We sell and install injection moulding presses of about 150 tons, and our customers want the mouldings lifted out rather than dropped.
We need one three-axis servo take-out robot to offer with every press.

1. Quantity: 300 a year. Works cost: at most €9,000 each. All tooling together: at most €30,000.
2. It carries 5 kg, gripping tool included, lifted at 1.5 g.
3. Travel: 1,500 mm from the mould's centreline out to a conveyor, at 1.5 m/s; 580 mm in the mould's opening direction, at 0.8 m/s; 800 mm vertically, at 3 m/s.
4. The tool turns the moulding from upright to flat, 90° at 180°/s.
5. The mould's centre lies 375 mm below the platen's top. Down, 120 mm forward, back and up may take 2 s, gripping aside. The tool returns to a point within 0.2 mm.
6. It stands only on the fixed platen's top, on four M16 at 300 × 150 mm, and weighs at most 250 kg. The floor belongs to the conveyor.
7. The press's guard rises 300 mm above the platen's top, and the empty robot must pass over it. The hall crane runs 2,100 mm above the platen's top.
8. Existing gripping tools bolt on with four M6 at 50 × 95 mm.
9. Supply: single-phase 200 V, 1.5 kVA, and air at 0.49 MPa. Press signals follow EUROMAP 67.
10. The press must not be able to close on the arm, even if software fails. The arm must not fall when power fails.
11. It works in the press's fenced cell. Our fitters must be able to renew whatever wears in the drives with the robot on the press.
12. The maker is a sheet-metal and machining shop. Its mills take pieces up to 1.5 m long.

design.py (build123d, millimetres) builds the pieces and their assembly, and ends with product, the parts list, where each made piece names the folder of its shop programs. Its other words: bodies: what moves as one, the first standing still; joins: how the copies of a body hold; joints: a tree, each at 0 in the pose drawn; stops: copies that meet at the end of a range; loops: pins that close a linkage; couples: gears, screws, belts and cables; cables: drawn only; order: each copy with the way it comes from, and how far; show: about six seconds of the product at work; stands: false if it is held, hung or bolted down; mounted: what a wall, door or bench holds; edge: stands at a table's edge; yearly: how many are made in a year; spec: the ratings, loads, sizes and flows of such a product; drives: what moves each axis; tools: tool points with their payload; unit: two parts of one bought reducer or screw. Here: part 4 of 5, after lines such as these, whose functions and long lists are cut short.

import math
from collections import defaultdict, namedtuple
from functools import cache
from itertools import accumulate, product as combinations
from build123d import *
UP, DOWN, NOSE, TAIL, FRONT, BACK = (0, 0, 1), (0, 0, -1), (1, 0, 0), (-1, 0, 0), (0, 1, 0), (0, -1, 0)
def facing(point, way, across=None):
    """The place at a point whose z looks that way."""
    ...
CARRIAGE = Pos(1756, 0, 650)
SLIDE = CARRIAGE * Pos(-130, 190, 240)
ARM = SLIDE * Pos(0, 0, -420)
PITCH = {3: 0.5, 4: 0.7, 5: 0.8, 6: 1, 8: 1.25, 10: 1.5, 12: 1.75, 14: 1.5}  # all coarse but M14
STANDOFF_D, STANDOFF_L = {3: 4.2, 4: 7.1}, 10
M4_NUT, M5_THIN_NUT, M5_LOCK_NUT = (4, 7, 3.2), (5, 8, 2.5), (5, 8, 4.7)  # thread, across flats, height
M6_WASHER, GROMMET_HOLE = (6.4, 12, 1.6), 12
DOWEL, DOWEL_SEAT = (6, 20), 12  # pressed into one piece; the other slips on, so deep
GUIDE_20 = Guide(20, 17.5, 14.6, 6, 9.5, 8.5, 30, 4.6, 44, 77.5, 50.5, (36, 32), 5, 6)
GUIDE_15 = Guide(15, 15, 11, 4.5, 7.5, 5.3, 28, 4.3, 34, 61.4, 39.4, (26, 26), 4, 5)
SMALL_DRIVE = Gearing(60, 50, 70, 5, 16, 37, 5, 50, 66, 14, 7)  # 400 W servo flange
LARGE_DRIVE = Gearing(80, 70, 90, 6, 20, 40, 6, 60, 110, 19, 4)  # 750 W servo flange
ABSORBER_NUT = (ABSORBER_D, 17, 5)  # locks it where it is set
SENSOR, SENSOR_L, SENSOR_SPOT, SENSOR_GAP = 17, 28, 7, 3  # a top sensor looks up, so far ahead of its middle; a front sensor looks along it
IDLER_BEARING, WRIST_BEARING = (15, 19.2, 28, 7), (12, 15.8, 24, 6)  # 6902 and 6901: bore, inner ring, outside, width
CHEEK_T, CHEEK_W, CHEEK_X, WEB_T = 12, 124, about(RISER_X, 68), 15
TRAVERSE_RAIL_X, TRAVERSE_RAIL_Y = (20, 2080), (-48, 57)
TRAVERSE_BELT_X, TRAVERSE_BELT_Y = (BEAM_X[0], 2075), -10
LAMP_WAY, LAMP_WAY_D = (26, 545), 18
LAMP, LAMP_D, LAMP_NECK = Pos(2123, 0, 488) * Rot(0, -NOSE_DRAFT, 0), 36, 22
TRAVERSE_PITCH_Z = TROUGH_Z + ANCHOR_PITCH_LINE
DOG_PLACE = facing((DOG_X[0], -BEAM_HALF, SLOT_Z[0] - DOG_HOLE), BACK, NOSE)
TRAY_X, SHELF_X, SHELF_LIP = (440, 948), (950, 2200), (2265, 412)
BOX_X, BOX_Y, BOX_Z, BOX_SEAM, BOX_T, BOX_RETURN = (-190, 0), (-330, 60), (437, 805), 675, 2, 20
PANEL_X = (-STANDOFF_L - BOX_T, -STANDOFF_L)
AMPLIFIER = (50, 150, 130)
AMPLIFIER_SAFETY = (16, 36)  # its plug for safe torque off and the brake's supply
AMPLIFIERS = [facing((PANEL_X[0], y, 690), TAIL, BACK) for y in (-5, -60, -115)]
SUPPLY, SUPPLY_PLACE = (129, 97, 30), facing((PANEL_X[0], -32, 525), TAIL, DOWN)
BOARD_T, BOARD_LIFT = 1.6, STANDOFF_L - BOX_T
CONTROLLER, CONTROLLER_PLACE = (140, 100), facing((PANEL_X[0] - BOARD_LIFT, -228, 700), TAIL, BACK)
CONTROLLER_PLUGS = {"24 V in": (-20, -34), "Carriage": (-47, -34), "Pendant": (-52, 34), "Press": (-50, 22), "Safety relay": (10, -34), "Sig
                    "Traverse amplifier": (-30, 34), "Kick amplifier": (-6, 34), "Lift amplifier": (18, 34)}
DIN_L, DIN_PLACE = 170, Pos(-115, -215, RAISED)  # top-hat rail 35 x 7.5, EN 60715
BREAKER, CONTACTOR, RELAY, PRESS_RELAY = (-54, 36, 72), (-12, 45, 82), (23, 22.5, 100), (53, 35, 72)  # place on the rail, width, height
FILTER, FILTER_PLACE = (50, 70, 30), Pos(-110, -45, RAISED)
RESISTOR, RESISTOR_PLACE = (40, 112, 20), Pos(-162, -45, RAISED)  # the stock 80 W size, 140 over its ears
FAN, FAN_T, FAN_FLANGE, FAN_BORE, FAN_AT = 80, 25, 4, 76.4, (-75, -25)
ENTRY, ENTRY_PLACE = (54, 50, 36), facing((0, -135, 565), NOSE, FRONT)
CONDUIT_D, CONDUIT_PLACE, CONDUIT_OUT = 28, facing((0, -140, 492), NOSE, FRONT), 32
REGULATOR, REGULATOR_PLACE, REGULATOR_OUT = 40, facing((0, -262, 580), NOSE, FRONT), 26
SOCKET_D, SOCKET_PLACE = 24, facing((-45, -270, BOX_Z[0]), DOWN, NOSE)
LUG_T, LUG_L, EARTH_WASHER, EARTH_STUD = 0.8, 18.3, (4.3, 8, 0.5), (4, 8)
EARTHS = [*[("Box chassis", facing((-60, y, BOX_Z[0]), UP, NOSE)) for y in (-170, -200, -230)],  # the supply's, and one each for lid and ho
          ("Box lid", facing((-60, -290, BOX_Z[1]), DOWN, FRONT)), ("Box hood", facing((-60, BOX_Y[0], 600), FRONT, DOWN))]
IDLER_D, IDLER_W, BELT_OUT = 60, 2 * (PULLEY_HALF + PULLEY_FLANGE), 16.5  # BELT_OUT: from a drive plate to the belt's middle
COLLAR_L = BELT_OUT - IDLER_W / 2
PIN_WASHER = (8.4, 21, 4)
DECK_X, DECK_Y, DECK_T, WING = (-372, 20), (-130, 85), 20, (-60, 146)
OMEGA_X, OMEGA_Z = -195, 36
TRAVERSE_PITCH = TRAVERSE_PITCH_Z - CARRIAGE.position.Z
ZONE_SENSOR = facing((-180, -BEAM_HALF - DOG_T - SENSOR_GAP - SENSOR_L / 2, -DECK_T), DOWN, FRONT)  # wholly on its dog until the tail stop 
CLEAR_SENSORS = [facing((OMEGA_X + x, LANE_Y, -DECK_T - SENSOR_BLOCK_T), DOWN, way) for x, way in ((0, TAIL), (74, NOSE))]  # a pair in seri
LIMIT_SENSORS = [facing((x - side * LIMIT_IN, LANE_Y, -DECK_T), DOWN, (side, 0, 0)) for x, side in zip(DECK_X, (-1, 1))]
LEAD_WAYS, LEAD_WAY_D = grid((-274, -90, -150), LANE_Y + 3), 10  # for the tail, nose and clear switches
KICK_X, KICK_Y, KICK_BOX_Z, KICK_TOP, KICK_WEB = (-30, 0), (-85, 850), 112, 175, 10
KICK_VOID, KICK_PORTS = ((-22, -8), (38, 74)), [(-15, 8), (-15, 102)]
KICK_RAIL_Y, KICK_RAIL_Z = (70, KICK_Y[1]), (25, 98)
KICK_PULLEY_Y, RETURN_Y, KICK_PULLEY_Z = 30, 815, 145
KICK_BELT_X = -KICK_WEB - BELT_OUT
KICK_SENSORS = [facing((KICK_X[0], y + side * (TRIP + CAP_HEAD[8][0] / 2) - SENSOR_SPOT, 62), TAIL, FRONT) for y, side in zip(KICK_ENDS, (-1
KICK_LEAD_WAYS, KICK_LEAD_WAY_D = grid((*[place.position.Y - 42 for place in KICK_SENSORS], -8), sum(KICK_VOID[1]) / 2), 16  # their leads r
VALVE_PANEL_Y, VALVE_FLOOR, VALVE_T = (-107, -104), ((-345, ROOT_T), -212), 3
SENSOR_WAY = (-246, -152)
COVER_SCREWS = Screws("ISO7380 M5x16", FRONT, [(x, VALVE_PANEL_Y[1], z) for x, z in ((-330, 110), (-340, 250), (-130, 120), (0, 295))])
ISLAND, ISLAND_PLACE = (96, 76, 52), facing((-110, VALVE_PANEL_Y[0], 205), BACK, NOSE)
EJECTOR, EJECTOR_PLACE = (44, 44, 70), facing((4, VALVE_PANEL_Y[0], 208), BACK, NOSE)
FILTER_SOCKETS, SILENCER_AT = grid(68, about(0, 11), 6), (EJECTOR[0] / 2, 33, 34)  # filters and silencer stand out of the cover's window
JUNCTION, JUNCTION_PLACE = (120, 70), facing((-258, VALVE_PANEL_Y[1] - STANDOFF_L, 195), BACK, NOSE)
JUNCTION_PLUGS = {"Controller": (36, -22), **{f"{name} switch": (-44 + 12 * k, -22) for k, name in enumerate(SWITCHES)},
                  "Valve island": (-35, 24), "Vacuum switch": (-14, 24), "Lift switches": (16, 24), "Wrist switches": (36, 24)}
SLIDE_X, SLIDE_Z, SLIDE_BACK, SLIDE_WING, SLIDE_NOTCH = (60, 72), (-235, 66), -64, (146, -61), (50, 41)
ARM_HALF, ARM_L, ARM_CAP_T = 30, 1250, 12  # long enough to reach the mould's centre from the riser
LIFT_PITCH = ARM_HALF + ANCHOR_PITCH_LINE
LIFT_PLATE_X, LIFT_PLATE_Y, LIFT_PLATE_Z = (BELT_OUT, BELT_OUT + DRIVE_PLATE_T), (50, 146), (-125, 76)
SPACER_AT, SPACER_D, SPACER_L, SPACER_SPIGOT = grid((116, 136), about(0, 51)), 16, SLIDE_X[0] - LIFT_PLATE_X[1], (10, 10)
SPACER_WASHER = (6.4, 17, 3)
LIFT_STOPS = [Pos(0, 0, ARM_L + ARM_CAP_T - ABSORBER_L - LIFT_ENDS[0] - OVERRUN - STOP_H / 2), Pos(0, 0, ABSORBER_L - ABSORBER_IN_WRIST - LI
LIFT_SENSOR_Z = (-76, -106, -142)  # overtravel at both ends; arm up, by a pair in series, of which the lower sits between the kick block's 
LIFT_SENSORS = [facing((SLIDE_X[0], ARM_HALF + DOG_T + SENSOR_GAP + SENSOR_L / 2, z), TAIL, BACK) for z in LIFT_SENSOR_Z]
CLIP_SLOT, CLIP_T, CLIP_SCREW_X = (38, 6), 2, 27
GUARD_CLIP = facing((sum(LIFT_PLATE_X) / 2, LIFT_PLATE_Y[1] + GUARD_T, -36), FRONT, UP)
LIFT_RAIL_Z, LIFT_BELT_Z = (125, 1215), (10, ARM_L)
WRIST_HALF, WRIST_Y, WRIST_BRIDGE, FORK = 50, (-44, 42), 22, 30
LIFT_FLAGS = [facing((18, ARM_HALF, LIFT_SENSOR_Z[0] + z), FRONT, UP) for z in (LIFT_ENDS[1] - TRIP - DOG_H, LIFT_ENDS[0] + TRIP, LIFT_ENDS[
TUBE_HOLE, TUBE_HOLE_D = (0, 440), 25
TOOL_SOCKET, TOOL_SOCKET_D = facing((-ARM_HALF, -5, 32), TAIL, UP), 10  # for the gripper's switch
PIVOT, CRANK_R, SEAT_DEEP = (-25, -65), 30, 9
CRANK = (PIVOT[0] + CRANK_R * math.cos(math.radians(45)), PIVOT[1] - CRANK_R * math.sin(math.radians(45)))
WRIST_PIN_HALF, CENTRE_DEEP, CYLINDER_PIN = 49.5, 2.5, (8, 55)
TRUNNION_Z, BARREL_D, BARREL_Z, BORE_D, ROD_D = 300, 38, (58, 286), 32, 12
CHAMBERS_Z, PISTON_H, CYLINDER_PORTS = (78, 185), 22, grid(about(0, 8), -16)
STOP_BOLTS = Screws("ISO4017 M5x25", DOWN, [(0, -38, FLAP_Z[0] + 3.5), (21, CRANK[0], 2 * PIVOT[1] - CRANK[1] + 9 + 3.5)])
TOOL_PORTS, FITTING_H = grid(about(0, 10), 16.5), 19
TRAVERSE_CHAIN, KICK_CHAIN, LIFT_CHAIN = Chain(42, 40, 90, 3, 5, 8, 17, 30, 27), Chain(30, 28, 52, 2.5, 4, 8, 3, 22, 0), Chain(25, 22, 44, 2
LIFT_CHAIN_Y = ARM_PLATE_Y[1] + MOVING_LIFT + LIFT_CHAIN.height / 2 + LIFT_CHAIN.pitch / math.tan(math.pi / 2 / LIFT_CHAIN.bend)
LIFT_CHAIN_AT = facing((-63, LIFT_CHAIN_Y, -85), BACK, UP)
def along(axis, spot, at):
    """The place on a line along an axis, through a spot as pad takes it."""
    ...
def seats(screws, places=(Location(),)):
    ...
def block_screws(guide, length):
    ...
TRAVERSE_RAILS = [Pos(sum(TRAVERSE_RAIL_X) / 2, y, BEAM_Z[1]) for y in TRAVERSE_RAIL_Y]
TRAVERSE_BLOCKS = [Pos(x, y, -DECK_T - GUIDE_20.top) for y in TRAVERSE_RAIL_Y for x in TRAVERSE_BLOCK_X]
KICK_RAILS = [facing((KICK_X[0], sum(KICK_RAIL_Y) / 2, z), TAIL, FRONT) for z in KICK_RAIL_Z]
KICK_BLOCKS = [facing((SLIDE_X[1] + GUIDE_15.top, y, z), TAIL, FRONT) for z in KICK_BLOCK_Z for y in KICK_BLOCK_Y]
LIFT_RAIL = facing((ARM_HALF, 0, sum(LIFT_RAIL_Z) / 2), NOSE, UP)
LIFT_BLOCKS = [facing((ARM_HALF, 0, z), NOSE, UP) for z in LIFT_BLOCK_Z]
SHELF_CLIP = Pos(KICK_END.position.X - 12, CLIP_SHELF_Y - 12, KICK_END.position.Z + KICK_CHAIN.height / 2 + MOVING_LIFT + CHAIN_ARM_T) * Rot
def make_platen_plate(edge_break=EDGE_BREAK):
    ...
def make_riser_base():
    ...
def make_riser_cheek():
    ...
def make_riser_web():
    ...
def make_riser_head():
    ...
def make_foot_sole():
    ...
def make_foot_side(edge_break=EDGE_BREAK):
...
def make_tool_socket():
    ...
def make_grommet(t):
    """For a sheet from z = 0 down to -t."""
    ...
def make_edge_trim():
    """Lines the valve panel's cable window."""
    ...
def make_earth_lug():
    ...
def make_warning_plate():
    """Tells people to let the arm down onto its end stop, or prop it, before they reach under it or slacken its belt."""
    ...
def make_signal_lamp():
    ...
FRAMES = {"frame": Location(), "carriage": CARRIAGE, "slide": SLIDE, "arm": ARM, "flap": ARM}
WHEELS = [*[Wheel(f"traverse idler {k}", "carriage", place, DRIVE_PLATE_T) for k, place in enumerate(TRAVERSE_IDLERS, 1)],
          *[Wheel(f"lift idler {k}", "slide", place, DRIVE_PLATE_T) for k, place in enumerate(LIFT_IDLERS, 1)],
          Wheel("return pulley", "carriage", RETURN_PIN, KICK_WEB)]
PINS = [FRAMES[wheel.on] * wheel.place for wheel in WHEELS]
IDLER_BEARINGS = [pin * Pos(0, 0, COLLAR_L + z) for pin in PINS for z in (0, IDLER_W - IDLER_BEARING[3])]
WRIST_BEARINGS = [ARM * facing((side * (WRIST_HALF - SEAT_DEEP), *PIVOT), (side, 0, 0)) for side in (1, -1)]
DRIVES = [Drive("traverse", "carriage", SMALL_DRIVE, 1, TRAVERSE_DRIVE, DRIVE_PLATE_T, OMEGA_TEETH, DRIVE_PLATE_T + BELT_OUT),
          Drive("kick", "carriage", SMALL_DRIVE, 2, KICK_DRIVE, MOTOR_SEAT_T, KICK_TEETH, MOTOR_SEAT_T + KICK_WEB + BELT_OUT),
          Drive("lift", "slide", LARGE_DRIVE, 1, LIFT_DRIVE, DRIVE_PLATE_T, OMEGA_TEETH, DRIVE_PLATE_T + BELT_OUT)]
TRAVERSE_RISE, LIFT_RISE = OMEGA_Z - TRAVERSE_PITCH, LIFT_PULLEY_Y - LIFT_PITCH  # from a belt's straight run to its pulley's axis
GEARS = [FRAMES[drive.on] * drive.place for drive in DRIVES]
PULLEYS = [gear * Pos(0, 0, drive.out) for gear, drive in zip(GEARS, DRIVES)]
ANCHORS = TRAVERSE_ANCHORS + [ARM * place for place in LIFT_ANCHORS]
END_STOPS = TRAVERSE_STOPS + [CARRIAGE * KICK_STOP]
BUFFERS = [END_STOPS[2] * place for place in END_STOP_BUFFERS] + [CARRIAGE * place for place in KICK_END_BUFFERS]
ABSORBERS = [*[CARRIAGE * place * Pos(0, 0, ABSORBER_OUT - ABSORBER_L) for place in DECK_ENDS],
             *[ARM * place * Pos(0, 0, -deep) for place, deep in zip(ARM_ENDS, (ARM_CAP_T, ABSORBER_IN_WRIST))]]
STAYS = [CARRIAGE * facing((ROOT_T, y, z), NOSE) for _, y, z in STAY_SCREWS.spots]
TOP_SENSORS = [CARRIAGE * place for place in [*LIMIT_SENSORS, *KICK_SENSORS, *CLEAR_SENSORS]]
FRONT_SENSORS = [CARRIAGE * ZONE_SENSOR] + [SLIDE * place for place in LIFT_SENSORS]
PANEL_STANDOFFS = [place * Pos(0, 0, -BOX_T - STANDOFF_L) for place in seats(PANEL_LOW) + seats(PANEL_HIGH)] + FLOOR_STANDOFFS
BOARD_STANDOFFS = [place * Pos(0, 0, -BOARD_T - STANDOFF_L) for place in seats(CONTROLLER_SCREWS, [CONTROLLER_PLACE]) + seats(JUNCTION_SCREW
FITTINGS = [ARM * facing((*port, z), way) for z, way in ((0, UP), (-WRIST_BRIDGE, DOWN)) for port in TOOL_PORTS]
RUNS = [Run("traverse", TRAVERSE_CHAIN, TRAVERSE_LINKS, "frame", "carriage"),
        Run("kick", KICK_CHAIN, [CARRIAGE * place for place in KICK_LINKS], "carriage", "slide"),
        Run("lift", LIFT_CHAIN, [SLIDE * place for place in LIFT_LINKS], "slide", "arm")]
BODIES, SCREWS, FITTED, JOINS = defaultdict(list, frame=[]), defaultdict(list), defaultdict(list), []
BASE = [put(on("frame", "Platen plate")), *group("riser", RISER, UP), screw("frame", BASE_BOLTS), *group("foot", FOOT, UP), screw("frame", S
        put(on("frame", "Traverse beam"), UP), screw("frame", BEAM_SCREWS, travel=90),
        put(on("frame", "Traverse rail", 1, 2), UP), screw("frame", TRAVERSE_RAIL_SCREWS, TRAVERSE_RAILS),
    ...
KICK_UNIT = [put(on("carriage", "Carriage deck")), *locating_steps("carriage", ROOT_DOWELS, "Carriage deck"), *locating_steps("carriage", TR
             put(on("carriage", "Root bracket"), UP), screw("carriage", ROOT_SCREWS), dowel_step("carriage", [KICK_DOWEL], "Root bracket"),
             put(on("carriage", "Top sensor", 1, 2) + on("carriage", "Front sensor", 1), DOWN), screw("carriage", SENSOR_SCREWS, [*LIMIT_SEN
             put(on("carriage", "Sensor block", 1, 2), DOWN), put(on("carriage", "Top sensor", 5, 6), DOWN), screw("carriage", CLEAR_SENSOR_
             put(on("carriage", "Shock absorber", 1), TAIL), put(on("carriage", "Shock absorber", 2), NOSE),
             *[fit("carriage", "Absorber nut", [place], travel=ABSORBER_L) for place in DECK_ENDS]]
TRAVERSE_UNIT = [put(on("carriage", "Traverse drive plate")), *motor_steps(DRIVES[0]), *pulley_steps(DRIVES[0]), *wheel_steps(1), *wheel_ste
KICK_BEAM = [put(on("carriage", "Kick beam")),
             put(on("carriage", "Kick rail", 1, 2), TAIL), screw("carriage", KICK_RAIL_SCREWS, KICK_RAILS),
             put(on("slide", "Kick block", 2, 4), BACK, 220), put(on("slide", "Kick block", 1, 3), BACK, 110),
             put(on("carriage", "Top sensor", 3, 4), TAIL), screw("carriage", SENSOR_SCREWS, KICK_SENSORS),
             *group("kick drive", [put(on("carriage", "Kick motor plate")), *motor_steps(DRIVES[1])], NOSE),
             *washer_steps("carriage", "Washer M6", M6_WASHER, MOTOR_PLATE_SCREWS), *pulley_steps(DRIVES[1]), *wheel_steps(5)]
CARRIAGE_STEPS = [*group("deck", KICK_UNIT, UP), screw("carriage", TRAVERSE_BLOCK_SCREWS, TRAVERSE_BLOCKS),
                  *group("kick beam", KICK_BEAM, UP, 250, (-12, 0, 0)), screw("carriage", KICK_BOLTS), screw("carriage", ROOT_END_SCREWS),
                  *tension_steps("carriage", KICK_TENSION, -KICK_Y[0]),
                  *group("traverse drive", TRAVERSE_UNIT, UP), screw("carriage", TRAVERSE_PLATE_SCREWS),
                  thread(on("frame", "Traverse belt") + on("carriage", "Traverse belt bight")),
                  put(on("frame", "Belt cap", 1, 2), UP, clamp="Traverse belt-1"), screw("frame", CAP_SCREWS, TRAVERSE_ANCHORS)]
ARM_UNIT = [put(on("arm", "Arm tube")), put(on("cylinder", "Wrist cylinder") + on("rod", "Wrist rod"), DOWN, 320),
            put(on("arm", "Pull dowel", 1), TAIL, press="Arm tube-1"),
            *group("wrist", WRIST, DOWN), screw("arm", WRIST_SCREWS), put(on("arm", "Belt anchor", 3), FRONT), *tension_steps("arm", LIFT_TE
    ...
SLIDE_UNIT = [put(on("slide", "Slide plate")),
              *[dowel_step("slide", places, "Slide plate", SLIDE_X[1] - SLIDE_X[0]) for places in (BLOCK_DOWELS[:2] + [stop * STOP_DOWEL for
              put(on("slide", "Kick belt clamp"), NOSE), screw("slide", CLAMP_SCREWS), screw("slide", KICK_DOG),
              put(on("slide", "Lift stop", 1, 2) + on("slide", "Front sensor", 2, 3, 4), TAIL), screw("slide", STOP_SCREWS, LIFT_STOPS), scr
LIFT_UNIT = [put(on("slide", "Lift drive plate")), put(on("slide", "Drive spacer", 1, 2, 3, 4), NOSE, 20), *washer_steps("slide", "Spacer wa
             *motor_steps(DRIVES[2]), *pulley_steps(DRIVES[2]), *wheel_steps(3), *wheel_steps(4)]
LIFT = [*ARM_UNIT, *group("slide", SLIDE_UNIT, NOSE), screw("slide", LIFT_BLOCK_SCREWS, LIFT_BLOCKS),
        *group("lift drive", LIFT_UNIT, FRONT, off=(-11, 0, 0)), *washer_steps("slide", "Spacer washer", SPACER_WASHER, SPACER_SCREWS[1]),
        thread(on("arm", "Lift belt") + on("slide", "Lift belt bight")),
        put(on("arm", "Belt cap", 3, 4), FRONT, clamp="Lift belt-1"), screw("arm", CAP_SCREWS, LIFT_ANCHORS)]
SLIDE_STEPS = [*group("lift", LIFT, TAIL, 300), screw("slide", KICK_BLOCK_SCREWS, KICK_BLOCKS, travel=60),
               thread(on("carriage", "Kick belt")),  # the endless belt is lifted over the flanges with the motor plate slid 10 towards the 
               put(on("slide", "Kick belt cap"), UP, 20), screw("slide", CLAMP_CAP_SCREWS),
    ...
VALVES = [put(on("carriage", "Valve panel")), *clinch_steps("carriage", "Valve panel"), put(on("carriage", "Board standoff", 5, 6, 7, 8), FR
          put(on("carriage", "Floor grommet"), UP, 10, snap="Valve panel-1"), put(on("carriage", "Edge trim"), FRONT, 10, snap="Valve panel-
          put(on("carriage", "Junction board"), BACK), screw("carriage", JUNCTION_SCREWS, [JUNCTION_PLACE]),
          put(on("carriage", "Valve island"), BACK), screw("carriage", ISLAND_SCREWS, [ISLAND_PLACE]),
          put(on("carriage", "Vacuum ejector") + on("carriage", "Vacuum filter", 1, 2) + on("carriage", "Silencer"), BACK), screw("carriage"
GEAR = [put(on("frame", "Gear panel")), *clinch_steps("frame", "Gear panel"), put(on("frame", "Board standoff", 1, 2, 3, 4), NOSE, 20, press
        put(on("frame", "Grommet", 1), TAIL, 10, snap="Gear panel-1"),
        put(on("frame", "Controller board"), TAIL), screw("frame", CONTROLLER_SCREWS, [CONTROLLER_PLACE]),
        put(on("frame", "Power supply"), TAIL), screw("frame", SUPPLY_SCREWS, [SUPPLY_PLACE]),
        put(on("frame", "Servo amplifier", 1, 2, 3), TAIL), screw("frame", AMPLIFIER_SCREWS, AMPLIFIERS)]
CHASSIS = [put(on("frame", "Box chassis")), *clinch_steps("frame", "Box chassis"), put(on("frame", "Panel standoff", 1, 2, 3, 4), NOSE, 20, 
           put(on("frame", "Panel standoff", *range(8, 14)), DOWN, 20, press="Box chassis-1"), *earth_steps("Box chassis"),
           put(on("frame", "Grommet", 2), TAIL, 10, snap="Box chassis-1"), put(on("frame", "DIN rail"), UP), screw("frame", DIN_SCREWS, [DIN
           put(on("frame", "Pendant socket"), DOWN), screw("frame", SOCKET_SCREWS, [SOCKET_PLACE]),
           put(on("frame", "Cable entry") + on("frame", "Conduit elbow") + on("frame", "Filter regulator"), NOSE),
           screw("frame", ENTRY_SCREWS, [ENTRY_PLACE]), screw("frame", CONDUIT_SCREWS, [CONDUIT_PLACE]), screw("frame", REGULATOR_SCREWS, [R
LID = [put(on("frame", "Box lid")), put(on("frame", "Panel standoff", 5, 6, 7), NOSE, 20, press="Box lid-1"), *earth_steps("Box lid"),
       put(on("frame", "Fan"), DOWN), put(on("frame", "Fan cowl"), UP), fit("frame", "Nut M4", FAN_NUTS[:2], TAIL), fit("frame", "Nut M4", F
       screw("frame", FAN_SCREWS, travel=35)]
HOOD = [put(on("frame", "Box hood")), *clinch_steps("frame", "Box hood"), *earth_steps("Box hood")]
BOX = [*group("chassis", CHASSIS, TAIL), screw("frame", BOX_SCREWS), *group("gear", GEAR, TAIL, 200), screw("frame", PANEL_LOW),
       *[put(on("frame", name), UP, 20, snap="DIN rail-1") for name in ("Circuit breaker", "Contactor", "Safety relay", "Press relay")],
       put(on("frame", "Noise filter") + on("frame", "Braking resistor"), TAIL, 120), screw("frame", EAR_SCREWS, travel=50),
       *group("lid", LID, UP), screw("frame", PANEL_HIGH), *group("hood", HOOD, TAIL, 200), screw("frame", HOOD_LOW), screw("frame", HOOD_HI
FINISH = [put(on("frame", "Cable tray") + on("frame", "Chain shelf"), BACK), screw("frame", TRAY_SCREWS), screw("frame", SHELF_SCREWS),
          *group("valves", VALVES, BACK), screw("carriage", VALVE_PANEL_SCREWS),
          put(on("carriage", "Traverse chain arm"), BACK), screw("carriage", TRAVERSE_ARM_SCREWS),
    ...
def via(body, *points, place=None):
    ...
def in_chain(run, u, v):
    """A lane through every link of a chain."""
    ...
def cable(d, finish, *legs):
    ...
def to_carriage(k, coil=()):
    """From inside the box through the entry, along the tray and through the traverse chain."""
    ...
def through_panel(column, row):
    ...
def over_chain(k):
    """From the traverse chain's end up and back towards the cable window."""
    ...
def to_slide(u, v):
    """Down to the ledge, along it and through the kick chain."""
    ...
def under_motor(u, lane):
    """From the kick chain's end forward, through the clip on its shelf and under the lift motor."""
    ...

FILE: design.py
def to_arm(u, lane):
    """Through the clip on the guard, through the lift chain and into the arm."""
    turn, x = math.radians(12 * lane), LIFT_CHAIN_AT.position.X - lane
    y, z = TUBE_HOLE[0] + 7.5 * math.sin(turn), TUBE_HOLE[1] + 7.5 * math.cos(turn)
    return [*under_motor(u, lane), *via("slide", (126 - lane / 2, 148 - lane / 2, lane / 3 - 47)), *via("slide", *[(lane, along_it, CLIP_SLOT[1] / 2) for along_it in (52, 14, -14)], place=SLIDE * GUARD_CLIP),
            *via("slide", (x + 18, 153, lane - 58), (x, 146, -125), (x, 113, -166), (x, LIFT_CHAIN_Y, -135)),
            *in_chain(RUNS[2], lane, 1), *via("arm", (x, -12, 495), (-42, y, z + 4), (-22, y, z - 2), (lane / 2, y, z - 45))]


def plug(amplifier, y):
    return via("frame", (0, y, AMPLIFIER[2] + 12), (0, y - 22, AMPLIFIER[2] + 32), place=AMPLIFIERS[amplifier])


def motor_lead(amplifier):
    return via("frame", *[(0, y, AMPLIFIER[2] + 6) for y in (-64, -88)], place=AMPLIFIERS[amplifier])


def safety_lead(amplifier):
    return via("frame", *[(*AMPLIFIER_SAFETY, AMPLIFIER[2] + z) for z in (12, 24)], place=AMPLIFIERS[amplifier])


def link_lead(amplifier, side):
    """From the DC link's terminals, under an amplifier, towards its neighbour."""
    return via("frame", *[(side * x, -AMPLIFIER[1] / 2 - y, 100) for x, y in ((5, 0), (12, 18))], place=AMPLIFIERS[amplifier])


def earth(k):
    z = BOX_T + EARTH_WASHER[2] + 2
    return via("frame", (LUG_L, 0, z), (LUG_L + 12, 0, z + 3), place=EARTHS[k][1])


def sensor_lead(body, place, length=14):
    return via(body, *[(-SENSOR_L / 2 - x, 0, SENSOR / 2) for x in (0, length)], place=FRAMES[body] * place)


def motor_plug(k, side, encoder=False):
    drive = DRIVES[k]
    half, y, z = (9, 4, -10) if encoder else (11, 7, 17)
    return via(drive.on, *[(side * x, drive.gearing.square / 2 + y, motor_back(drive.gearing) + z) for x in (half + 20, half)], place=GEARS[k])


def terminal(device, side, end):
    y, width, height = device
    return via("frame", *[(31 * side, y + end * width / 4, 0.7 * height + z) for z in (-4, 14)], place=DIN_PLACE)


def on_board(body, place, x, y):
    return via(body, (x, y, BOARD_T + 26), (x, y, BOARD_T), place=FRAMES[body] * place)


def controller(plug):
    return on_board("frame", CONTROLLER_PLACE, *CONTROLLER_PLUGS[plug])


def junction(plug):
    return on_board("carriage", JUNCTION_PLACE, *JUNCTION_PLUGS[plug])


def through_deck(sensor, way):
    """An underside switch's lead, up through its hole."""
    return [*sensor_lead("carriage", sensor, 18), *via("carriage", *[(*LEAD_WAYS[way], z) for z in (-DECK_T, -DECK_T / 2, 2)])]


def through_kick_beam(k, z):
    """A kick switch's lead goes into the beam's hollow, along it, and out at the root."""
    (y, _), (out, _), wall, hollow = KICK_LEAD_WAYS[k], KICK_LEAD_WAYS[2], (KICK_X[0] + KICK_VOID[0][0]) / 2, sum(KICK_VOID[0]) / 2
    return [*sensor_lead("carriage", KICK_SENSORS[k], 12), *via("carriage", (wall - 1, y, z), *[(hollow, at, z) for at in (y - 14, y - 34, out + 34, out + 14)], (wall - 1, out, z),
                                                             (-46, out - 14, z))]


def island(x, side):
    return via("carriage", *[(x, side * (ISLAND[1] / 2 + y), 12) for y in (12, 20)], place=CARRIAGE * ISLAND_PLACE)


def ejector(*points):
    return via("carriage", *points, place=CARRIAGE * EJECTOR_PLACE)


def supply(y):
    return via("frame", (SUPPLY[0] / 2 - 8, y, 20), (SUPPLY[0] / 2 - 8, y, 44), place=SUPPLY_PLACE)


BLACK, ORANGE, GREY, BLUE, EARTH = "black rubber", "orange plastic", "grey plastic", "blue plastic", "#7fae2a plastic"
MAINS_D = 7  # 1.5 mm2 cores, for the 15 A breaker
# Electrics
#   200 V AC single phase, 7.5 A: conduit > 15 A breaker > noise filter > contactor > three servo amplifiers.
#   Earth: chassis, lid and hood each have a stud and a lead of their own; amplifiers, supply and motors are earthed by a core of their cables.
#   24 V DC, 4.5 A, from the enclosed supply ahead of the contactor, by the controller's 3 A fuse: relays, fan, lamp; by a 1.5 A fuse: junction board, switches, grip and vacuum valves.
#   SAFE24, 24 V DC, 1 A, from that fuse through the safety relay's contacts: contactor coil, both torque-off inputs of each amplifier, the lift's brake and the two wrist valves.
#   5 V DC, 0.5 A, from the converter on each board: its processor. Each amplifier feeds its own encoder with 5 V.
#   Traverse and kick motors (400 W, 2.8 A, peak 8.4 A): amplifiers 1 and 2, by 4 x 0.75 mm2 cables of 8 mm.
#   Lift motor (750 W, 4.1 A, peak 12.3 A) and its 24 V 0.4 A brake: amplifier 3 and its brake output, by a 6-core cable of 8 mm.
#   The amplifiers' DC links are joined by 2 x 1.5 mm2 leads, so the resistor on amplifier 3 takes the braking energy of all three axes.
#   Three 17-bit absolute encoders: their amplifiers, by screened cables of 6 mm.
#   Ten proximity switches, two reed switches, the tool's socket, the vacuum and pressure switches and four valves: the junction board, each by a plug with 0 V.
#   One 6 mm cable (24 V, SAFE24, RS-485, CLEAR) links that board to the controller. The pendant has 24 V and RS-485 from the controller.
#   CLEAR is on only while both switches of a pair see metal: the clear dog ("outside the press") or the arm's flags ("arm up"). In each pair the switch that the metal
#   leaves last feeds the other, and the junction board reads both. CLEAR feeds the coil of the "mould area free" relay;
#   the coil's other end is the controller's PERMIT, which it withdraws if these switches disagree with the zone switch or the encoders.
#   Press (EUROMAP 67), by the interface module: "mould open" and "ejected" from it, 24 V and 7.7 mA each; "mould area free", "enable ejector forward" and "next cycle" to it.
#   The signal leads in the conduit end in the standard's plug, which, like the pendant, isn't drawn.
#   Safety relay, two channels each: the stop buttons of pendant and press, the press's guards, and the pendant's enabling switch, which stands in for the guards at 250 mm/s.
#   It cuts SAFE24: contactor and torque go off, the motors are short-circuited, the brake sets and check valves hold the wrist; the vacuum stays on.
#   Two more contacts of the pendant's stop button go on to the press through the conduit.
CABLES = [
    cable(CONDUIT_D, BLACK, via("frame", (32, -140, 448), (32, -141, 400), (32, -170, 180), (32, -190, 16))),
    cable(12, "#b5323c rubber", via("frame", (26, -224, 560), (26, -224, 500), (26, -226, 200), (26, -232, 8))),
    cable(8, BLACK, via("frame", (26, -298, 580), (30, -325, 555), (45, -290, 515), (100, -225, 478), (300, -205, 448), (TRAY_X[0], -200, 444), (600, -199, 444), (1100, -199, 444), (1160, -199, 444)),
          in_chain(RUNS[0], -32, 0), via("carriage", (-70, -199, 47), (-165, -195, 110), (-194, -160, 230), (-190, -132, 282), (-162, -121, 292)), island(-36, 1)[::-1]),
    # motors
    cable(8, BLACK, motor_lead(0), via("frame", (-132, -60, 578)), to_carriage(2), via("carriage", (-115, -145, 58)), motor_plug(0, -1)),
    cable(8, BLACK, motor_lead(1), via("frame", (-140, -105, 580)), to_carriage(1), over_chain(1), through_panel(1, 0),
          via("carriage", (50, -45, 70), (52, 0, 40), (48, 55, 42), (70, 92, 100), (108, 88, 165)), motor_plug(1, -1)),
    cable(8, BLACK, motor_lead(2), via("frame", (-140, -138, 580)), to_carriage(0), over_chain(0), through_panel(0, 0), to_slide(-13, -4),
          via("slide", (180, -74, -45), (183, -55, 5), (185, 10, 44)), motor_plug(2, 1)),
    # encoders
    cable(6, BLACK, plug(0, 20), via("frame", (-178, -18, 630), (-140, -70, 560)), to_carriage(4), via("carriage", (-115, -171, 62)), motor_plug(0, -1, True)),
    cable(6, BLACK, plug(1, 20), via("frame", (-178, -73, 630), (-140, -105, 560)), to_carriage(5), over_chain(5), through_panel(1, 1),
          via("carriage", (56, -38, 80), (56, 4, 52), (55, 55, 54), (88, 96, 105), (134, 88, 162)), motor_plug(1, -1, True)),
    cable(6, BLACK, plug(2, 20), via("frame", (-178, -128, 630), (-140, -145, 560)), to_carriage(3), over_chain(3), through_panel(0, 1), to_slide(-4, -4),
          via("slide", (175, -82, -45), (198, -62, 5), (212, 10, 40)), motor_plug(2, 1, True)),
    # bus and sensors; the bus cable's spare length is coiled at the tray's end
    cable(6, BLACK, controller("Carriage")[::-1], via("frame", (-80, -160, 610), (-75, -125, 562)),
          to_carriage(6, [(1010, -140, 450), (1062, -125, 500), (1030, -105, 556), (975, -100, 535), (975, -115, 475), (1040, -132, 452)]),
          via("carriage", (-100, -140, 85), (-180, -160, 125), (-215, -160, 160)), junction("Controller")),
    cable(4, BLACK, sensor_lead("carriage", ZONE_SENSOR, 18), via("carriage", (-215, -150, -36), *[(*SENSOR_WAY, z) for z in (-14, 0, 20)], (-290, -152, 135)), junction("Zone switch")),
    cable(4, BLACK, through_deck(LIMIT_SENSORS[0], 0), via("carriage", (-280, 6, 36), (-282, -45, 52), (-236, -84, 82), (-224, -114, 86), (-272, -150, 135)), junction("Tail switch")),
    cable(4, BLACK, through_deck(LIMIT_SENSORS[1], 1), via("carriage", (-96, 6, 36), (-108, -45, 52), (-154, -84, 78), (-172, -114, 80), (-255, -150, 130)), junction("Nose switch")),
    cable(4, BLACK, through_deck(CLEAR_SENSORS[0], 2), via("carriage", (-138, 12, 40), (-132, -40, 68), (-158, -82, 86), (-176, -114, 88), (-248, -154, 134)), junction("Out switch")),
    cable(4, BLACK, sensor_lead("carriage", CLEAR_SENSORS[0], 10), sensor_lead("carriage", CLEAR_SENSORS[1], 10)[::-1]),
    *[cable(4, BLACK, through_kick_beam(k, z), via("carriage", (-85, -78, z + 10), (-165, -92, 84 + 6 * k), (-195, -114, 84 + 6 * k), (-234 + 8 * k, -154, 136)), junction(f"{name} switch"))
      for k, z, name in ((0, 54, "Back"), (1, 58, "Front"))],
    cable(4, BLACK, junction("Lift switches")[::-1], via("carriage", (-190, -175, 180), (-80, -180, 140)), through_panel(0, 2), to_slide(4, -4), under_motor(4, 16.5),
          via("slide", (112, 140, -52), (70, 154, -56), (47, 146, -66), (46, 115, -76)), sensor_lead("slide", LIFT_SENSORS[0], 22)[::-1]),
    *[cable(4, BLACK, sensor_lead("slide", LIFT_SENSORS[k], 10), via("slide", (SLIDE_X[0] - SENSOR / 2, 88, sum(LIFT_SENSOR_Z[k:k + 2]) / 2)), sensor_lead("slide", LIFT_SENSORS[k + 1], 10)[::-1])
      for k in (0, 1)],
    cable(4, BLACK, junction("Wrist switches")[::-1], via("carriage", (-175, -182, 185), (-80, -188, 145)), through_panel(1, 2), to_slide(11, -4), to_arm(11, 12),
          via("arm", *[(-14, -20.8, z) for z in (330, 300, 85, 58)], (-7, -14, 38)), via("arm", (0, 0, -14), (0, 0, -8), place=ARM * TOOL_SOCKET)),
    cable(3, BLACK, via("arm", *[(8.5, -22.8, z) for z in (CHAMBERS_Z[1], 170, 75, 56)], (0, -18, 38)), via("arm", (0, 0, -14), (0, 0, -8), place=ARM * TOOL_SOCKET)),  # reed switches
    cable(6, GREY, junction("Valve island")[::-1], via("carriage", (-255, -172, 245), (-175, -192, 238)), via("carriage", (-36, 20, ISLAND[2] + 14), (-36, 20, ISLAND[2]), place=CARRIAGE * ISLAND_PLACE)),
    cable(4, GREY, junction("Vacuum switch")[::-1], via("carriage", (-235, -178, 232), (-120, -202, 226), (-35, -203, 221)), ejector((-10, 11, EJECTOR[2] + 12), (-10, 11, EJECTOR[2]))),
    # air: wrist cylinder, gripper and vacuum
    *[cable(4, ORANGE, island(x, -1), via("carriage", (x - 88, -130, 130)), through_panel(k, 3), to_slide(u, 4.5), to_arm(u - 3, lane),
            via("arm", (*port, BARREL_Z[1] + 50)), via("cylinder", (*port, BARREL_Z[1] + 18), place=ARM))
      for k, x, u, lane, port in zip((0, 1), (-12, 12), (4, 11), (2, 7), CYLINDER_PORTS)],
    *[cable(6, ORANGE, start, through_panel(k, 4), to_slide(u, 4.5), to_arm(u, lane), via("arm", *[(1.36 * x, 20.2, z) for z in (360, 335, 300, 90, 60)], (x, y, FITTING_H + 12), (x, y, FITTING_H)))
      for start, k, u, lane, (x, y) in ((island(36, -1) + via("carriage", (-50, -130, 132)), 0, -12, -12, TOOL_PORTS[0]),
                                        (ejector((68, -11, 70), (70, -12, 82), (88, -20, 92), (100, -32, 70), (76, -44, 48), (40, -46, 56), (14, -52, 54)), 1, -4, -5, TOOL_PORTS[1]))],
    cable(6, BLACK, island(36, 1), via("carriage", (-52, -130, 284), (-14, -148, 272)), ejector((-4, 40, 43), (-4, 21, 43))),
    cable(6, BLACK, ejector((68, 11, 70), (70, 11, 82), (88, 14, 92), (100, 22, 72), (78, 26, 56), (44, 14, 56), (22, 11, 56))),
    # in the box
    cable(8, GREY, via("frame", (32, -143, 448), (32, -143, 474), (12, -143, 491), (-25, -146, 492), (-56, -215, 540), (-78, -262, 544)), terminal(BREAKER, 1, -1)[::-1]),
    cable(3, EARTH, via("frame", (10, -138, 484), (-14, -140, 482), (-20, -162, 460)), earth(0)[::-1]),
    cable(3, EARTH, earth(1), via("frame", (-22, -205, 470), (-45, -235, 580), (-95, -250, 640), (-85, -245, 775)), earth(3)[::-1]),
    cable(3, EARTH, earth(2), via("frame", (-20, -240, 468), (-26, -290, 490), (-56, -314, 520)), earth(4)[::-1]),
    cable(8, GREY, via("frame", (10, -135, 497), (-25, -135, 499), (-50, -146, 535), (-66, -168, 556)), terminal(RELAY, 1, 1)[::-1]),
    cable(5, GREY, via("frame", (-45, -270, 449), (-45, -268, 520), (-58, -232, 566), (-80, -204, 552)), terminal(RELAY, 1, -1)[::-1]),
    cable(4, GREY, via("frame", (10, -133, 488), (-25, -131, 490), (-55, -132, 522), (-78, -148, 528)), terminal(PRESS_RELAY, 1, 1)[::-1]),
    cable(5, GREY, terminal(PRESS_RELAY, -1, 1), via("frame", (-140, -165, 570), (-95, -172, 660)), controller("Press")),
    cable(4, GREY, via("frame", (-48, -266, 449), (-52, -258, 520), (-80, -200, 640), (-72, -180, 722)), controller("Pendant")),
    cable(MAINS_D, BLUE, terminal(BREAKER, -1, -1), via("frame", (-165, -240, 560), (-155, -120, 540), (-118, -70, 503), (-118, -70, 477))),
    cable(MAINS_D, BLUE, via("frame", (-102, -20, 477), (-102, -25, 508), (-135, -120, 560), (-146, -220, 562)), terminal(CONTACTOR, -1, -1)[::-1]),
    *[cable(MAINS_D, BLUE, terminal(CONTACTOR, 1, 1), via("frame", (-95, -214, 565), (-135, -185, 585), (-168, place.position.Y - 25, 612)), plug(k, -14)[::-1]) for k, place in enumerate(AMPLIFIERS)],
    cable(MAINS_D, BLUE, via("frame", (-94, -20, 477), (-89, -20, 498), (-74, -14, 490)), supply(-19)[::-1]),
    cable(4, "red plastic", supply(19), via("frame", (-70, -75, 500), (-70, -170, 620)), controller("24 V in")),
    cable(3, "red plastic", terminal(RELAY, -1, -1), via("frame", (-146, -208, 542)), terminal(CONTACTOR, -1, 1)[::-1]),
    cable(5, "yellow plastic", terminal(RELAY, -1, -1), via("frame", (-165, -190, 600), (-178, -160, 700)), safety_lead(2)[::-1]),
    *[cable(5, "yellow plastic", safety_lead(k + 1), via("frame", (-181, AMPLIFIERS[k].position.Y - 44, 726)), safety_lead(k)[::-1]) for k in (1, 0)],
    cable(4, GREY, terminal(RELAY, -1, 1), via("frame", (-110, -215, 630)), controller("Safety relay")),
    *[cable(4, GREY, plug(k, 52)[:1], via("frame", (-172, place.position.Y - 20, 748), (-160, -175, 752), (-80, -205 - 20 * k, 740)), controller(f"{drive.axis.capitalize()} amplifier"))
      for k, (place, drive) in enumerate(zip(AMPLIFIERS, DRIVES))],
    cable(4, "white plastic", via("frame", (0, -15, RESISTOR[2]), place=RESISTOR_PLACE), via("frame", (-162, -64, 498), (-150, -112, 585), (-135, -115, 615))),
    *[cable(MAINS_D, "white plastic", link_lead(k, 1), link_lead(k + 1, -1)[::-1]) for k in (0, 1)],
    cable(4, BLACK, via("frame", (-75, -65, 790), (-75, -150, 788)), controller("Fan")),
    cable(4, BLACK, controller("Signal lamp")[::-1], via("frame", (-75, -200, 600), (-90, -60, 590), (-62, 15, 555), (-25, *LAMP_WAY), (30, *LAMP_WAY), (2060, *LAMP_WAY), (2096, *LAMP_WAY),
                                                    (2112, 14, 550)), via("frame", (-1, 2, 47), (0, 0, 20), place=LAMP)),
]


if __name__ == "__main__":
    cheek, anchor, cap, end_stop, flag = make_riser_cheek(), make_belt_anchor(), make_belt_cap(), make_end_stop(), make_limit_flag()
    idler, pin, stay, spacer, cover_post, stop = make_idler(), make_idler_pin(), make_stay(), make_drive_spacer(), make_cover_post(), make_lift_stop()
    packer = make_sensor_block()
    assembly = Compound(children=[
        Location() * make_platen_plate(),  # Platen plate-1
        Location() * make_riser_base(),  # Riser base-1
        *[Pos(x, 0, 0) * cheek for x in CHEEK_X],  # Riser cheek
        Location() * make_riser_web(),  # Riser web-1
        Location() * make_riser_head(),  # Riser head-1
        Location() * make_foot_sole(),  # Foot sole-1
        Location() * make_foot_side(),  # Foot side-1
        Location() * make_foot_open_side(),  # Foot open side-1
        Location() * make_foot_back(),  # Foot back-1
        Location() * make_foot_belly(),  # Foot belly-1
        Location() * make_foot_top(),  # Foot top-1
        Location() * make_traverse_beam(),  # Traverse beam-1
        Location() * make_box_bracket(),  # Box bracket-1
        Location() * make_nose_plate(),  # Nose plate-1
        Location() * make_nose_cap(),  # Nose cap-1
        LAMP * make_signal_lamp(),  # Signal lamp-1
        *[place * make_rail(GUIDE_20, TRAVERSE_RAIL_X) for place in TRAVERSE_RAILS],  # Traverse rail
        Pos(TRAVERSE_BELT_X[0], TRAVERSE_BELT_Y, TRAVERSE_PITCH_Z) * make_open_belt(TRAVERSE_BELT_X),  # Traverse belt-1
        *[place * anchor for place in ANCHORS],  # Belt anchor
        *[place * cap for place in ANCHORS],  # Belt cap
        *[place * end_stop for place in END_STOPS],  # End stop
        *[place * make_buffer() for place in BUFFERS],  # Buffer
        *[place * make_shock_absorber() for place in ABSORBERS],  # Shock absorber

        *[place * make_nut(ABSORBER_NUT) for place in FITTED["Absorber nut"]],  # Absorber nut
        DOG_PLACE * make_zone_dog(),  # Zone dog-1
        Location() * make_clear_dog(),  # Clear dog-1
        *[CARRIAGE * place * packer for place in CLEAR_SENSORS],  # Sensor block
        *[ARM * place * flag for place in LIFT_FLAGS],  # Limit flag
        *[place * make_sensor() for place in TOP_SENSORS],  # Top sensor
        *[place * make_sensor() for place in FRONT_SENSORS],  # Front sensor
        Location() * make_cable_tray(),  # Cable tray-1
        Location() * make_chain_shelf(),  # Chain shelf-1
        Location() * make_box_chassis(),  # Box chassis-1
        Location() * make_box_lid(),  # Box lid-1
        Location() * make_box_hood(),  # Box hood-1
        Location() * make_gear_panel(),  # Gear panel-1
        *[place * make_ring(4, STANDOFF_D[4], STANDOFF_L) for place in PANEL_STANDOFFS],  # Panel standoff
        *[place * make_ring(3, STANDOFF_D[3], STANDOFF_L) for place in BOARD_STANDOFFS],  # Board standoff
        CONTROLLER_PLACE * make_controller_board(),  # Controller board-1
        *[place * make_amplifier() for place in AMPLIFIERS],  # Servo amplifier
        SUPPLY_PLACE * make_power_supply(),  # Power supply-1
        DIN_PLACE * make_din_rail(),  # DIN rail-1
        DIN_PLACE * make_rail_device(BREAKER),  # Circuit breaker-1
        DIN_PLACE * make_rail_device(CONTACTOR),  # Contactor-1
        DIN_PLACE * make_rail_device(RELAY),  # Safety relay-1
        DIN_PLACE * make_rail_device(PRESS_RELAY),  # Press relay-1
        FILTER_PLACE * make_canned_unit(FILTER),  # Noise filter-1
        RESISTOR_PLACE * make_canned_unit(RESISTOR),  # Braking resistor-1
        *[place * make_earth_stud() for place in FITTED["Earth stud"]],  # Earth stud
        *[place * make_ring(*EARTH_WASHER) for place in FITTED["Earth washer"]],  # Earth washer
        *[place * make_earth_lug() for place in FITTED["Earth lug"]],  # Earth lug
        *[along("x", LAMP_WAY, x) * make_grommet(BOX_T) for x in (PANEL_X[1], BOX_X[1])],  # Grommet
        Pos(*FAN_AT, BOX_Z[1] - BOX_T) * make_fan(),  # Fan-1
        Location() * make_fan_cowl(),  # Fan cowl-1
        ENTRY_PLACE * make_cable_entry(),  # Cable entry-1
        CONDUIT_PLACE * make_conduit_elbow(),  # Conduit elbow-1
        REGULATOR_PLACE * make_filter_regulator(),  # Filter regulator-1
        SOCKET_PLACE * make_pendant_socket(),  # Pendant socket-1
        *[CARRIAGE * place * make_guide_block(GUIDE_20) for place in TRAVERSE_BLOCKS],  # Traverse block
        CARRIAGE * make_carriage_deck(),  # Carriage deck-1
        CARRIAGE * make_traverse_drive_plate(),  # Traverse drive plate-1
        CARRIAGE * Pos(OMEGA_X, TRAVERSE_BELT_Y, TRAVERSE_PITCH) * make_belt_bight(TRAVERSE_RISE),  # Traverse belt bight-1
        CARRIAGE * make_root_bracket(),  # Root bracket-1
        *[place * make_dowel(*DOWEL) for place in FITTED["Dowel 6x20"]],  # Dowel 6x20
        *[place * make_diamond_pin() for place in FITTED["Diamond pin"]],  # Diamond pin
        CARRIAGE * make_kick_beam(),  # Kick beam-1
        *[CARRIAGE * place * make_rail(GUIDE_15, KICK_RAIL_Y) for place in KICK_RAILS],  # Kick rail
        CARRIAGE * make_kick_motor_plate(),  # Kick motor plate-1
        CARRIAGE * facing((KICK_BELT_X, KICK_PULLEY_Y, KICK_PULLEY_Z), UP, FRONT) * make_kick_belt(),  # Kick belt-1
        CARRIAGE * make_kick_end_cap(),  # Kick end cap-1
        CARRIAGE * make_chain_ledge(),  # Chain ledge-1
        *[place * stay for place in STAYS],  # Stay
        CARRIAGE * make_valve_panel(),  # Valve panel-1
        CARRIAGE * Pos(*SENSOR_WAY, VALVE_T) * make_grommet(VALVE_T),  # Floor grommet-1
        CARRIAGE * make_edge_trim(),  # Edge trim-1
        CARRIAGE * make_traverse_chain_arm(),  # Traverse chain arm-1
        CARRIAGE * make_carriage_cover(),  # Carriage cover-1
        *[CARRIAGE * place * Pos(0, 0, -VALVE_T) * cover_post for place in seats(COVER_SCREWS)],  # Cover post
        CARRIAGE * JUNCTION_PLACE * make_junction_board(),  # Junction board-1
        CARRIAGE * ISLAND_PLACE * make_valve_island(),  # Valve island-1
        CARRIAGE * EJECTOR_PLACE * make_vacuum_ejector(),  # Vacuum ejector-1
        *[CARRIAGE * EJECTOR_PLACE * Pos(spot) * make_vacuum_filter() for spot in FILTER_SOCKETS],  # Vacuum filter
        CARRIAGE * EJECTOR_PLACE * facing(SILENCER_AT, NOSE) * make_silencer(),  # Silencer-1
        *[place * make_reducer_housing(SMALL_DRIVE) for place in GEARS[:2]],  # Reducer 60 housing
        *[place * make_reducer_output(SMALL_DRIVE) for place in GEARS[:2]],  # Reducer 60 output
        *[place * make_reducer_input(SMALL_DRIVE) for place in GEARS[:2]],  # Reducer 60 input
        *[place * make_motor_case(SMALL_DRIVE) for place in GEARS[:2]],  # Motor 60 case
        *[place * make_motor_rotor(SMALL_DRIVE) for place in GEARS[:2]],  # Motor 60 rotor
        *[place * make_encoder_cap(SMALL_DRIVE) for place in GEARS[:2]],  # Motor 60 encoder
        *[place * make_key(SMALL_DRIVE) for place in GEARS[:2]],  # Key 5
        GEARS[2] * make_reducer_housing(LARGE_DRIVE),  # Reducer 80 housing-1
        GEARS[2] * make_reducer_output(LARGE_DRIVE),  # Reducer 80 output-1
        GEARS[2] * make_reducer_input(LARGE_DRIVE),  # Reducer 80 input-1
        GEARS[2] * make_motor_case(LARGE_DRIVE),  # Motor 80 case-1
        GEARS[2] * make_motor_rotor(LARGE_DRIVE),  # Motor 80 rotor-1
        GEARS[2] * make_encoder_cap(LARGE_DRIVE),  # Motor 80 encoder-1
        GEARS[2] * make_key(LARGE_DRIVE),  # Key 6-1
        PULLEYS[0] * make_drive_pulley(DRIVES[0]),  # Traverse pulley-1
        PULLEYS[1] * make_drive_pulley(DRIVES[1]),  # Kick pulley-1
        PULLEYS[2] * make_drive_pulley(DRIVES[2]),  # Lift pulley-1
        *[place * pin for place in PINS],  # Idler pin
        *[place * Pos(0, 0, BELT_OUT) * idler for place in PINS[:4]],  # Idler
        PINS[4] * Pos(0, 0, BELT_OUT) * make_return_pulley(),  # Return pulley-1
        *[place * make_inner_ring(IDLER_BEARING) for place in IDLER_BEARINGS],  # Idler bearing inner
        *[place * make_outer_ring(IDLER_BEARING) for place in IDLER_BEARINGS],  # Idler bearing outer
        *[place * Pos(0, 0, COLLAR_L + IDLER_W) * make_circlip(IDLER_BEARING[0]) for place in PINS],  # Circlip 15
        *[place * Pos(0, 0, -wheel.plate - PIN_WASHER[2]) * make_ring(*PIN_WASHER) for place, wheel in zip(PINS, WHEELS)],  # Pin washer
        *[SLIDE * place * make_guide_block(GUIDE_15) for place in KICK_BLOCKS],  # Kick block
        SLIDE * make_slide_plate(),  # Slide plate-1
        SLIDE * make_kick_belt_clamp(),  # Kick belt clamp-1
        SLIDE * make_kick_belt_cap(),  # Kick belt cap-1
        SLIDE * make_lift_drive_plate(),  # Lift drive plate-1
        *[SLIDE * along("x", spot, LIFT_PLATE_X[1] + SPACER_L / 2) * spacer for spot in SPACER_AT],  # Drive spacer
        *[place * make_ring(*SPACER_WASHER) for place in FITTED["Spacer washer"]],  # Spacer washer
        SLIDE * facing((0, LIFT_PITCH, 0), FRONT, UP) * make_belt_bight(LIFT_RISE),  # Lift belt bight-1
        *[SLIDE * place * stop for place in LIFT_STOPS],  # Lift stop
        SLIDE * make_pulley_guard(),  # Pulley guard-1
        SLIDE * make_kick_chain_arm(),  # Kick chain arm-1
        SLIDE * make_lift_chain_arm(),  # Lift chain arm-1
        *[SLIDE * place * make_cable_clip() for place in (SHELF_CLIP, GUARD_CLIP)],  # Cable clip
        *[SLIDE * place * make_guide_block(GUIDE_20) for place in LIFT_BLOCKS],  # Lift block
        ARM * make_arm_tube(),  # Arm tube-1
        ARM * LIFT_RAIL * make_rail(GUIDE_20, LIFT_RAIL_Z),  # Lift rail-1
        ARM * facing((0, LIFT_PITCH, LIFT_BELT_Z[0]), FRONT, UP) * make_open_belt(LIFT_BELT_Z),  # Lift belt-1
        ARM * make_arm_cap(),  # Arm cap-1
        ARM * make_arm_hatch(),  # Arm hatch-1
        ARM * make_warning_plate(),  # Warning plate-1
        ARM * TOOL_SOCKET * make_tool_socket(),  # Tool socket-1
        ARM * make_arm_chain_plate(),  # Arm chain plate-1
        ARM * make_wrist_body(),  # Wrist body-1
        *[place * make_inner_ring(WRIST_BEARING) for place in WRIST_BEARINGS],  # Wrist bearing inner
        *[place * make_outer_ring(WRIST_BEARING) for place in WRIST_BEARINGS],  # Wrist bearing outer
        *[place * Pos(0, 0, WRIST_BEARING[3]) * make_circlip(12) for place in WRIST_BEARINGS],  # Circlip 12
        ARM * along("x", PIVOT, 0) * make_wrist_pin(),  # Wrist pin-1
        ARM * make_wrist_flap(),  # Wrist flap-1
        ARM * make_tool_plate(),  # Tool plate-1
        ARM * make_cylinder_body(),  # Wrist cylinder-1
        ARM * make_cylinder_rod(),  # Wrist rod-1
        *[ARM * along("x", spot, x) * make_pull_dowel() for spot, x in (((CRANK[0], TRUNNION_Z), -ARM_HALF), (CRANK, -CYLINDER_PIN[1] / 2))],  # Pull dowel
        *[ARM * facing((x, y, -WRIST_BRIDGE), DOWN) * make_nut(M5_THIN_NUT) for x, y, _ in STOP_BOLTS.spots],  # Lock nut
        *[place * make_push_in_fitting() for place in FITTINGS],  # Push-in fitting
        RUNS[0].places[0] * make_chain_link(TRAVERSE_CHAIN, "fixed"),  # Traverse chain fixed end-1
        *[place * make_chain_link(TRAVERSE_CHAIN) for place in RUNS[0].places[1:-1]],  # Traverse chain link
        RUNS[0].places[-1] * make_chain_link(TRAVERSE_CHAIN, "moving"),  # Traverse chain moving end-1
        RUNS[1].places[0] * make_chain_link(KICK_CHAIN, "fixed"),  # Kick chain fixed end-1
        *[place * make_chain_link(KICK_CHAIN) for place in RUNS[1].places[1:-1]],  # Kick chain link
        RUNS[1].places[-1] * make_chain_link(KICK_CHAIN, "moving"),  # Kick chain moving end-1
        RUNS[2].places[0] * make_chain_link(LIFT_CHAIN, "fixed"),  # Lift chain fixed end-1
        *[place * make_chain_link(LIFT_CHAIN) for place in RUNS[2].places[1:-1]],  # Lift chain link
        RUNS[2].places[-1] * make_chain_link(LIFT_CHAIN, "moving"),  # Lift chain moving end-1
        *[place * make_nut(M4_NUT) for place in FITTED["Nut M4"]],  # Nut M4
        *[place * make_nut(M5_LOCK_NUT) for place in FITTED["Tension nut"]],  # Tension nut
        *[place * make_clinch_nut(3) for place in FITTED["Clinch nut M3"]],  # Clinch nut M3
        *[place * make_clinch_nut(4) for place in FITTED["Clinch nut M4"]],  # Clinch nut M4
        *[place * make_ring(*M6_WASHER) for place in FITTED["Washer M6"]],  # Washer M6
        *[place * make_screw("ISO10642 M4x12") for place in SCREWS["ISO10642 M4x12"]],  # Countersunk screw M4x12
        *[place * make_screw("ISO10642 M5x16") for place in SCREWS["ISO10642 M5x16"]],  # Countersunk screw M5x16
        *[place * make_screw("ISO10642 M5x20") for place in SCREWS["ISO10642 M5x20"]],  # Countersunk screw M5x20
        *[place * make_screw("ISO10642 M6x20") for place in SCREWS["ISO10642 M6x20"]],  # Countersunk screw M6x20
        *[place * make_screw("ISO10642 M6x25") for place in SCREWS["ISO10642 M6x25"]],  # Countersunk screw M6x25
        *[place * make_screw("ISO10642 M8x25") for place in SCREWS["ISO10642 M8x25"]],  # Countersunk screw M8x25
        *[place * make_screw("ISO4017 M5x25") for place in SCREWS["ISO4017 M5x25"]],  # Hex bolt M5x25
        *[place * make_screw("ISO4017 M12x35") for place in SCREWS["ISO4017 M12x35"]],  # Hex bolt M12x35
        *[place * make_screw("ISO4026 M5x8") for place in SCREWS["ISO4026 M5x8"]],  # Set screw M5x8
        *[place * make_screw("ISO4762 M3x20") for place in SCREWS["ISO4762 M3x20"]],  # Cap screw M3x20
        *[place * make_screw("ISO4762 M3x30") for place in SCREWS["ISO4762 M3x30"]],  # Cap screw M3x30
        *[place * make_screw("ISO4762 M4x12") for place in SCREWS["ISO4762 M4x12"]],  # Cap screw M4x12
        *[place * make_screw("ISO4762 M4x16") for place in SCREWS["ISO4762 M4x16"]],  # Cap screw M4x16
        *[place * make_screw("ISO4762 M5x12") for place in SCREWS["ISO4762 M5x12"]],  # Cap screw M5x12
        *[place * make_screw("ISO4762 M5x16") for place in SCREWS["ISO4762 M5x16"]],  # Cap screw M5x16
        *[place * make_screw("ISO4762 M5x20") for place in SCREWS["ISO4762 M5x20"]],  # Cap screw M5x20
        *[place * make_screw("ISO4762 M5x25") for place in SCREWS["ISO4762 M5x25"]],  # Cap screw M5x25
        *[place * make_screw("ISO4762 M6x20") for place in SCREWS["ISO4762 M6x20"]],  # Cap screw M6x20
        *[place * make_screw("ISO4762 M6x25") for place in SCREWS["ISO4762 M6x25"]],  # Cap screw M6x25
        *[place * make_screw("ISO4762 M6x35") for place in SCREWS["ISO4762 M6x35"]],  # Cap screw M6x35
        *[place * make_screw("ISO4762 M8x10") for place in SCREWS["ISO4762 M8x10"]],  # Cap screw M8x10
        *[place * make_screw("ISO4762 M8x30") for place in SCREWS["ISO4762 M8x30"]],  # Cap screw M8x30
        *[place * make_screw("ISO4762 M8x35") for place in SCREWS["ISO4762 M8x35"]],  # Cap screw M8x35
        *[place * make_screw("ISO4762 M8x45") for place in SCREWS["ISO4762 M8x45"]],  # Cap screw M8x45
        *[place * make_screw("ISO7380 M3x4") for place in SCREWS["ISO7380 M3x4"]],  # Button screw M3x4
        *[place * make_screw("ISO7380 M3x6") for place in SCREWS["ISO7380 M3x6"]],  # Button screw M3x6
        *[place * make_screw("ISO7380 M4x6") for place in SCREWS["ISO7380 M4x6"]],  # Button screw M4x6
        *[place * make_screw("ISO7380 M4x8") for place in SCREWS["ISO7380 M4x8"]],  # Button screw M4x8
        *[place * make_screw("ISO7380 M4x10") for place in SCREWS["ISO7380 M4x10"]],  # Button screw M4x10
        *[place * make_screw("ISO7380 M4x12") for place in SCREWS["ISO7380 M4x12"]],  # Button screw M4x12
        *[place * make_screw("ISO7380 M5x8") for place in SCREWS["ISO7380 M5x8"]],  # Button screw M5x8
        *[place * make_screw("ISO7380 M5x12") for place in SCREWS["ISO7380 M5x12"]],  # Button screw M5x12
        *[place * make_screw("ISO7380 M5x16") for place in SCREWS["ISO7380 M5x16"]],  # Button screw M5x16
        *[place * make_screw("ISO7380 M5x55") for place in SCREWS["ISO7380 M5x55"]],  # Button screw M5x55
        *[place * make_screw("ISO7380 M6x10") for place in SCREWS["ISO7380 M6x10"]],  # Button screw M6x10
        *[place * make_screw("ISO7380 M6x12") for place in SCREWS["ISO7380 M6x12"]],  # Button screw M6x12
        *[place * make_screw("ISO7380 M6x20") for place in SCREWS["ISO7380 M6x20"]],  # Button screw M6x20
        *[place * make_screw("ISO7380 M6x30") for place in SCREWS["ISO7380 M6x30"]],  # Button screw M6x30
        *[place * make_screw("ISO7380 M8x25") for place in SCREWS["ISO7380 M8x25"]],  # Button screw M8x25
        *[place * make_screw("ROD M5x40") for place in SCREWS["ROD M5x40"]],  # Tension stud M5x40
        *[place * make_screw("ROD M5x60") for place in SCREWS["ROD M5x60"]],  # Tension stud M5x60
    ])


# ---------------------------------------------------------------- product

WHITE, SILVER, BLACK_PAINT = "#dcdbe2 paint", "aluminium", "#1c1d21 paint"
PLATE, SHEET, ALLOY, EXTRUDED = "mild steel S235", "steel DC01", "aluminium 6061-T6", "aluminium 6063-T6"
MADE = {
    (PLATE, WHITE): ["Platen plate", "Riser base", "Riser cheek", "Riser web", "Riser head", "Foot sole", "Foot side", "Foot open side", "Foot back", "Foot belly", "Foot top",
                     "Box bracket", "Nose plate", "Cable tray", "Chain shelf", "Arm chain plate"],
    (PLATE, BLACK_PAINT): ["Valve panel", "Traverse chain arm", "Kick chain arm", "Lift chain arm"],
    (PLATE, "zinc steel"): ["Belt cap", "Kick belt cap", "End stop", "Clear dog"],
    (SHEET, WHITE): ["Box chassis", "Box lid", "Box hood", "Chain ledge", "Pulley guard"],
    (SHEET, BLACK_PAINT): ["Zone dog", "Arm hatch"],
    (SHEET, "zinc steel"): ["Limit flag", "Gear panel"],
    (EXTRUDED, WHITE): ["Traverse beam", "Arm tube"],
    (EXTRUDED, SILVER): ["Kick beam"],
    (ALLOY, SILVER): ["Belt anchor", "Carriage deck", "Traverse drive plate", "Root bracket", "Kick motor plate", "Stay", "Idler", "Slide plate",
                      "Kick belt clamp", "Lift drive plate", "Drive spacer", "Lift stop", "Sensor block", "Tool plate"],
    (ALLOY, WHITE): ["Kick end cap", "Arm cap"],
    (ALLOY, "black anodised"): ["Wrist body", "Wrist flap"],
    ("alloy steel 42CrMo4", "blackened steel"): ["Idler pin"],
    ("steel C45", "blackened steel"): ["Wrist pin"],
    ("ABS", WHITE): ["Carriage cover"],
    ("ABS", "black plastic"): ["Cover post"],
    ("ABS", "#dcdbe2 plastic"): ["Nose cap"],
    ("FR4", "green plastic"): ["Controller board", "Junction board"],
}


def bought(name, material, finish, grams=None, threads=(), **more):
    return {"bought": name, "material": material, "finish": finish, **({"grams": grams} if grams else {}), **({"threads": list(threads)} if threads else {}), **more}


def threads(d, spots, start, end, male=False):
    return [{"male": male, "d": d, "pitch": PITCH[d], "from": [*spot[:2], start], "to": [*spot[:2], end]} for spot in spots]


def guide_pieces(axis, guide, span, grams_a_metre, block_grams):
    name = f"profile rail guide size {guide.width}, {span[1] - span[0]} long, with two preloaded carriages"
    return {f"{axis} rail": bought(name, "bearing steel", "ground steel", round(grams_a_metre * (span[1] - span[0]) / 1000)),
            f"{axis} block": bought(name, "bearing steel", "ground steel", block_grams, threads(guide.thread, block_screws(guide, 0).spots, guide.top, guide.top - guide.deep))}
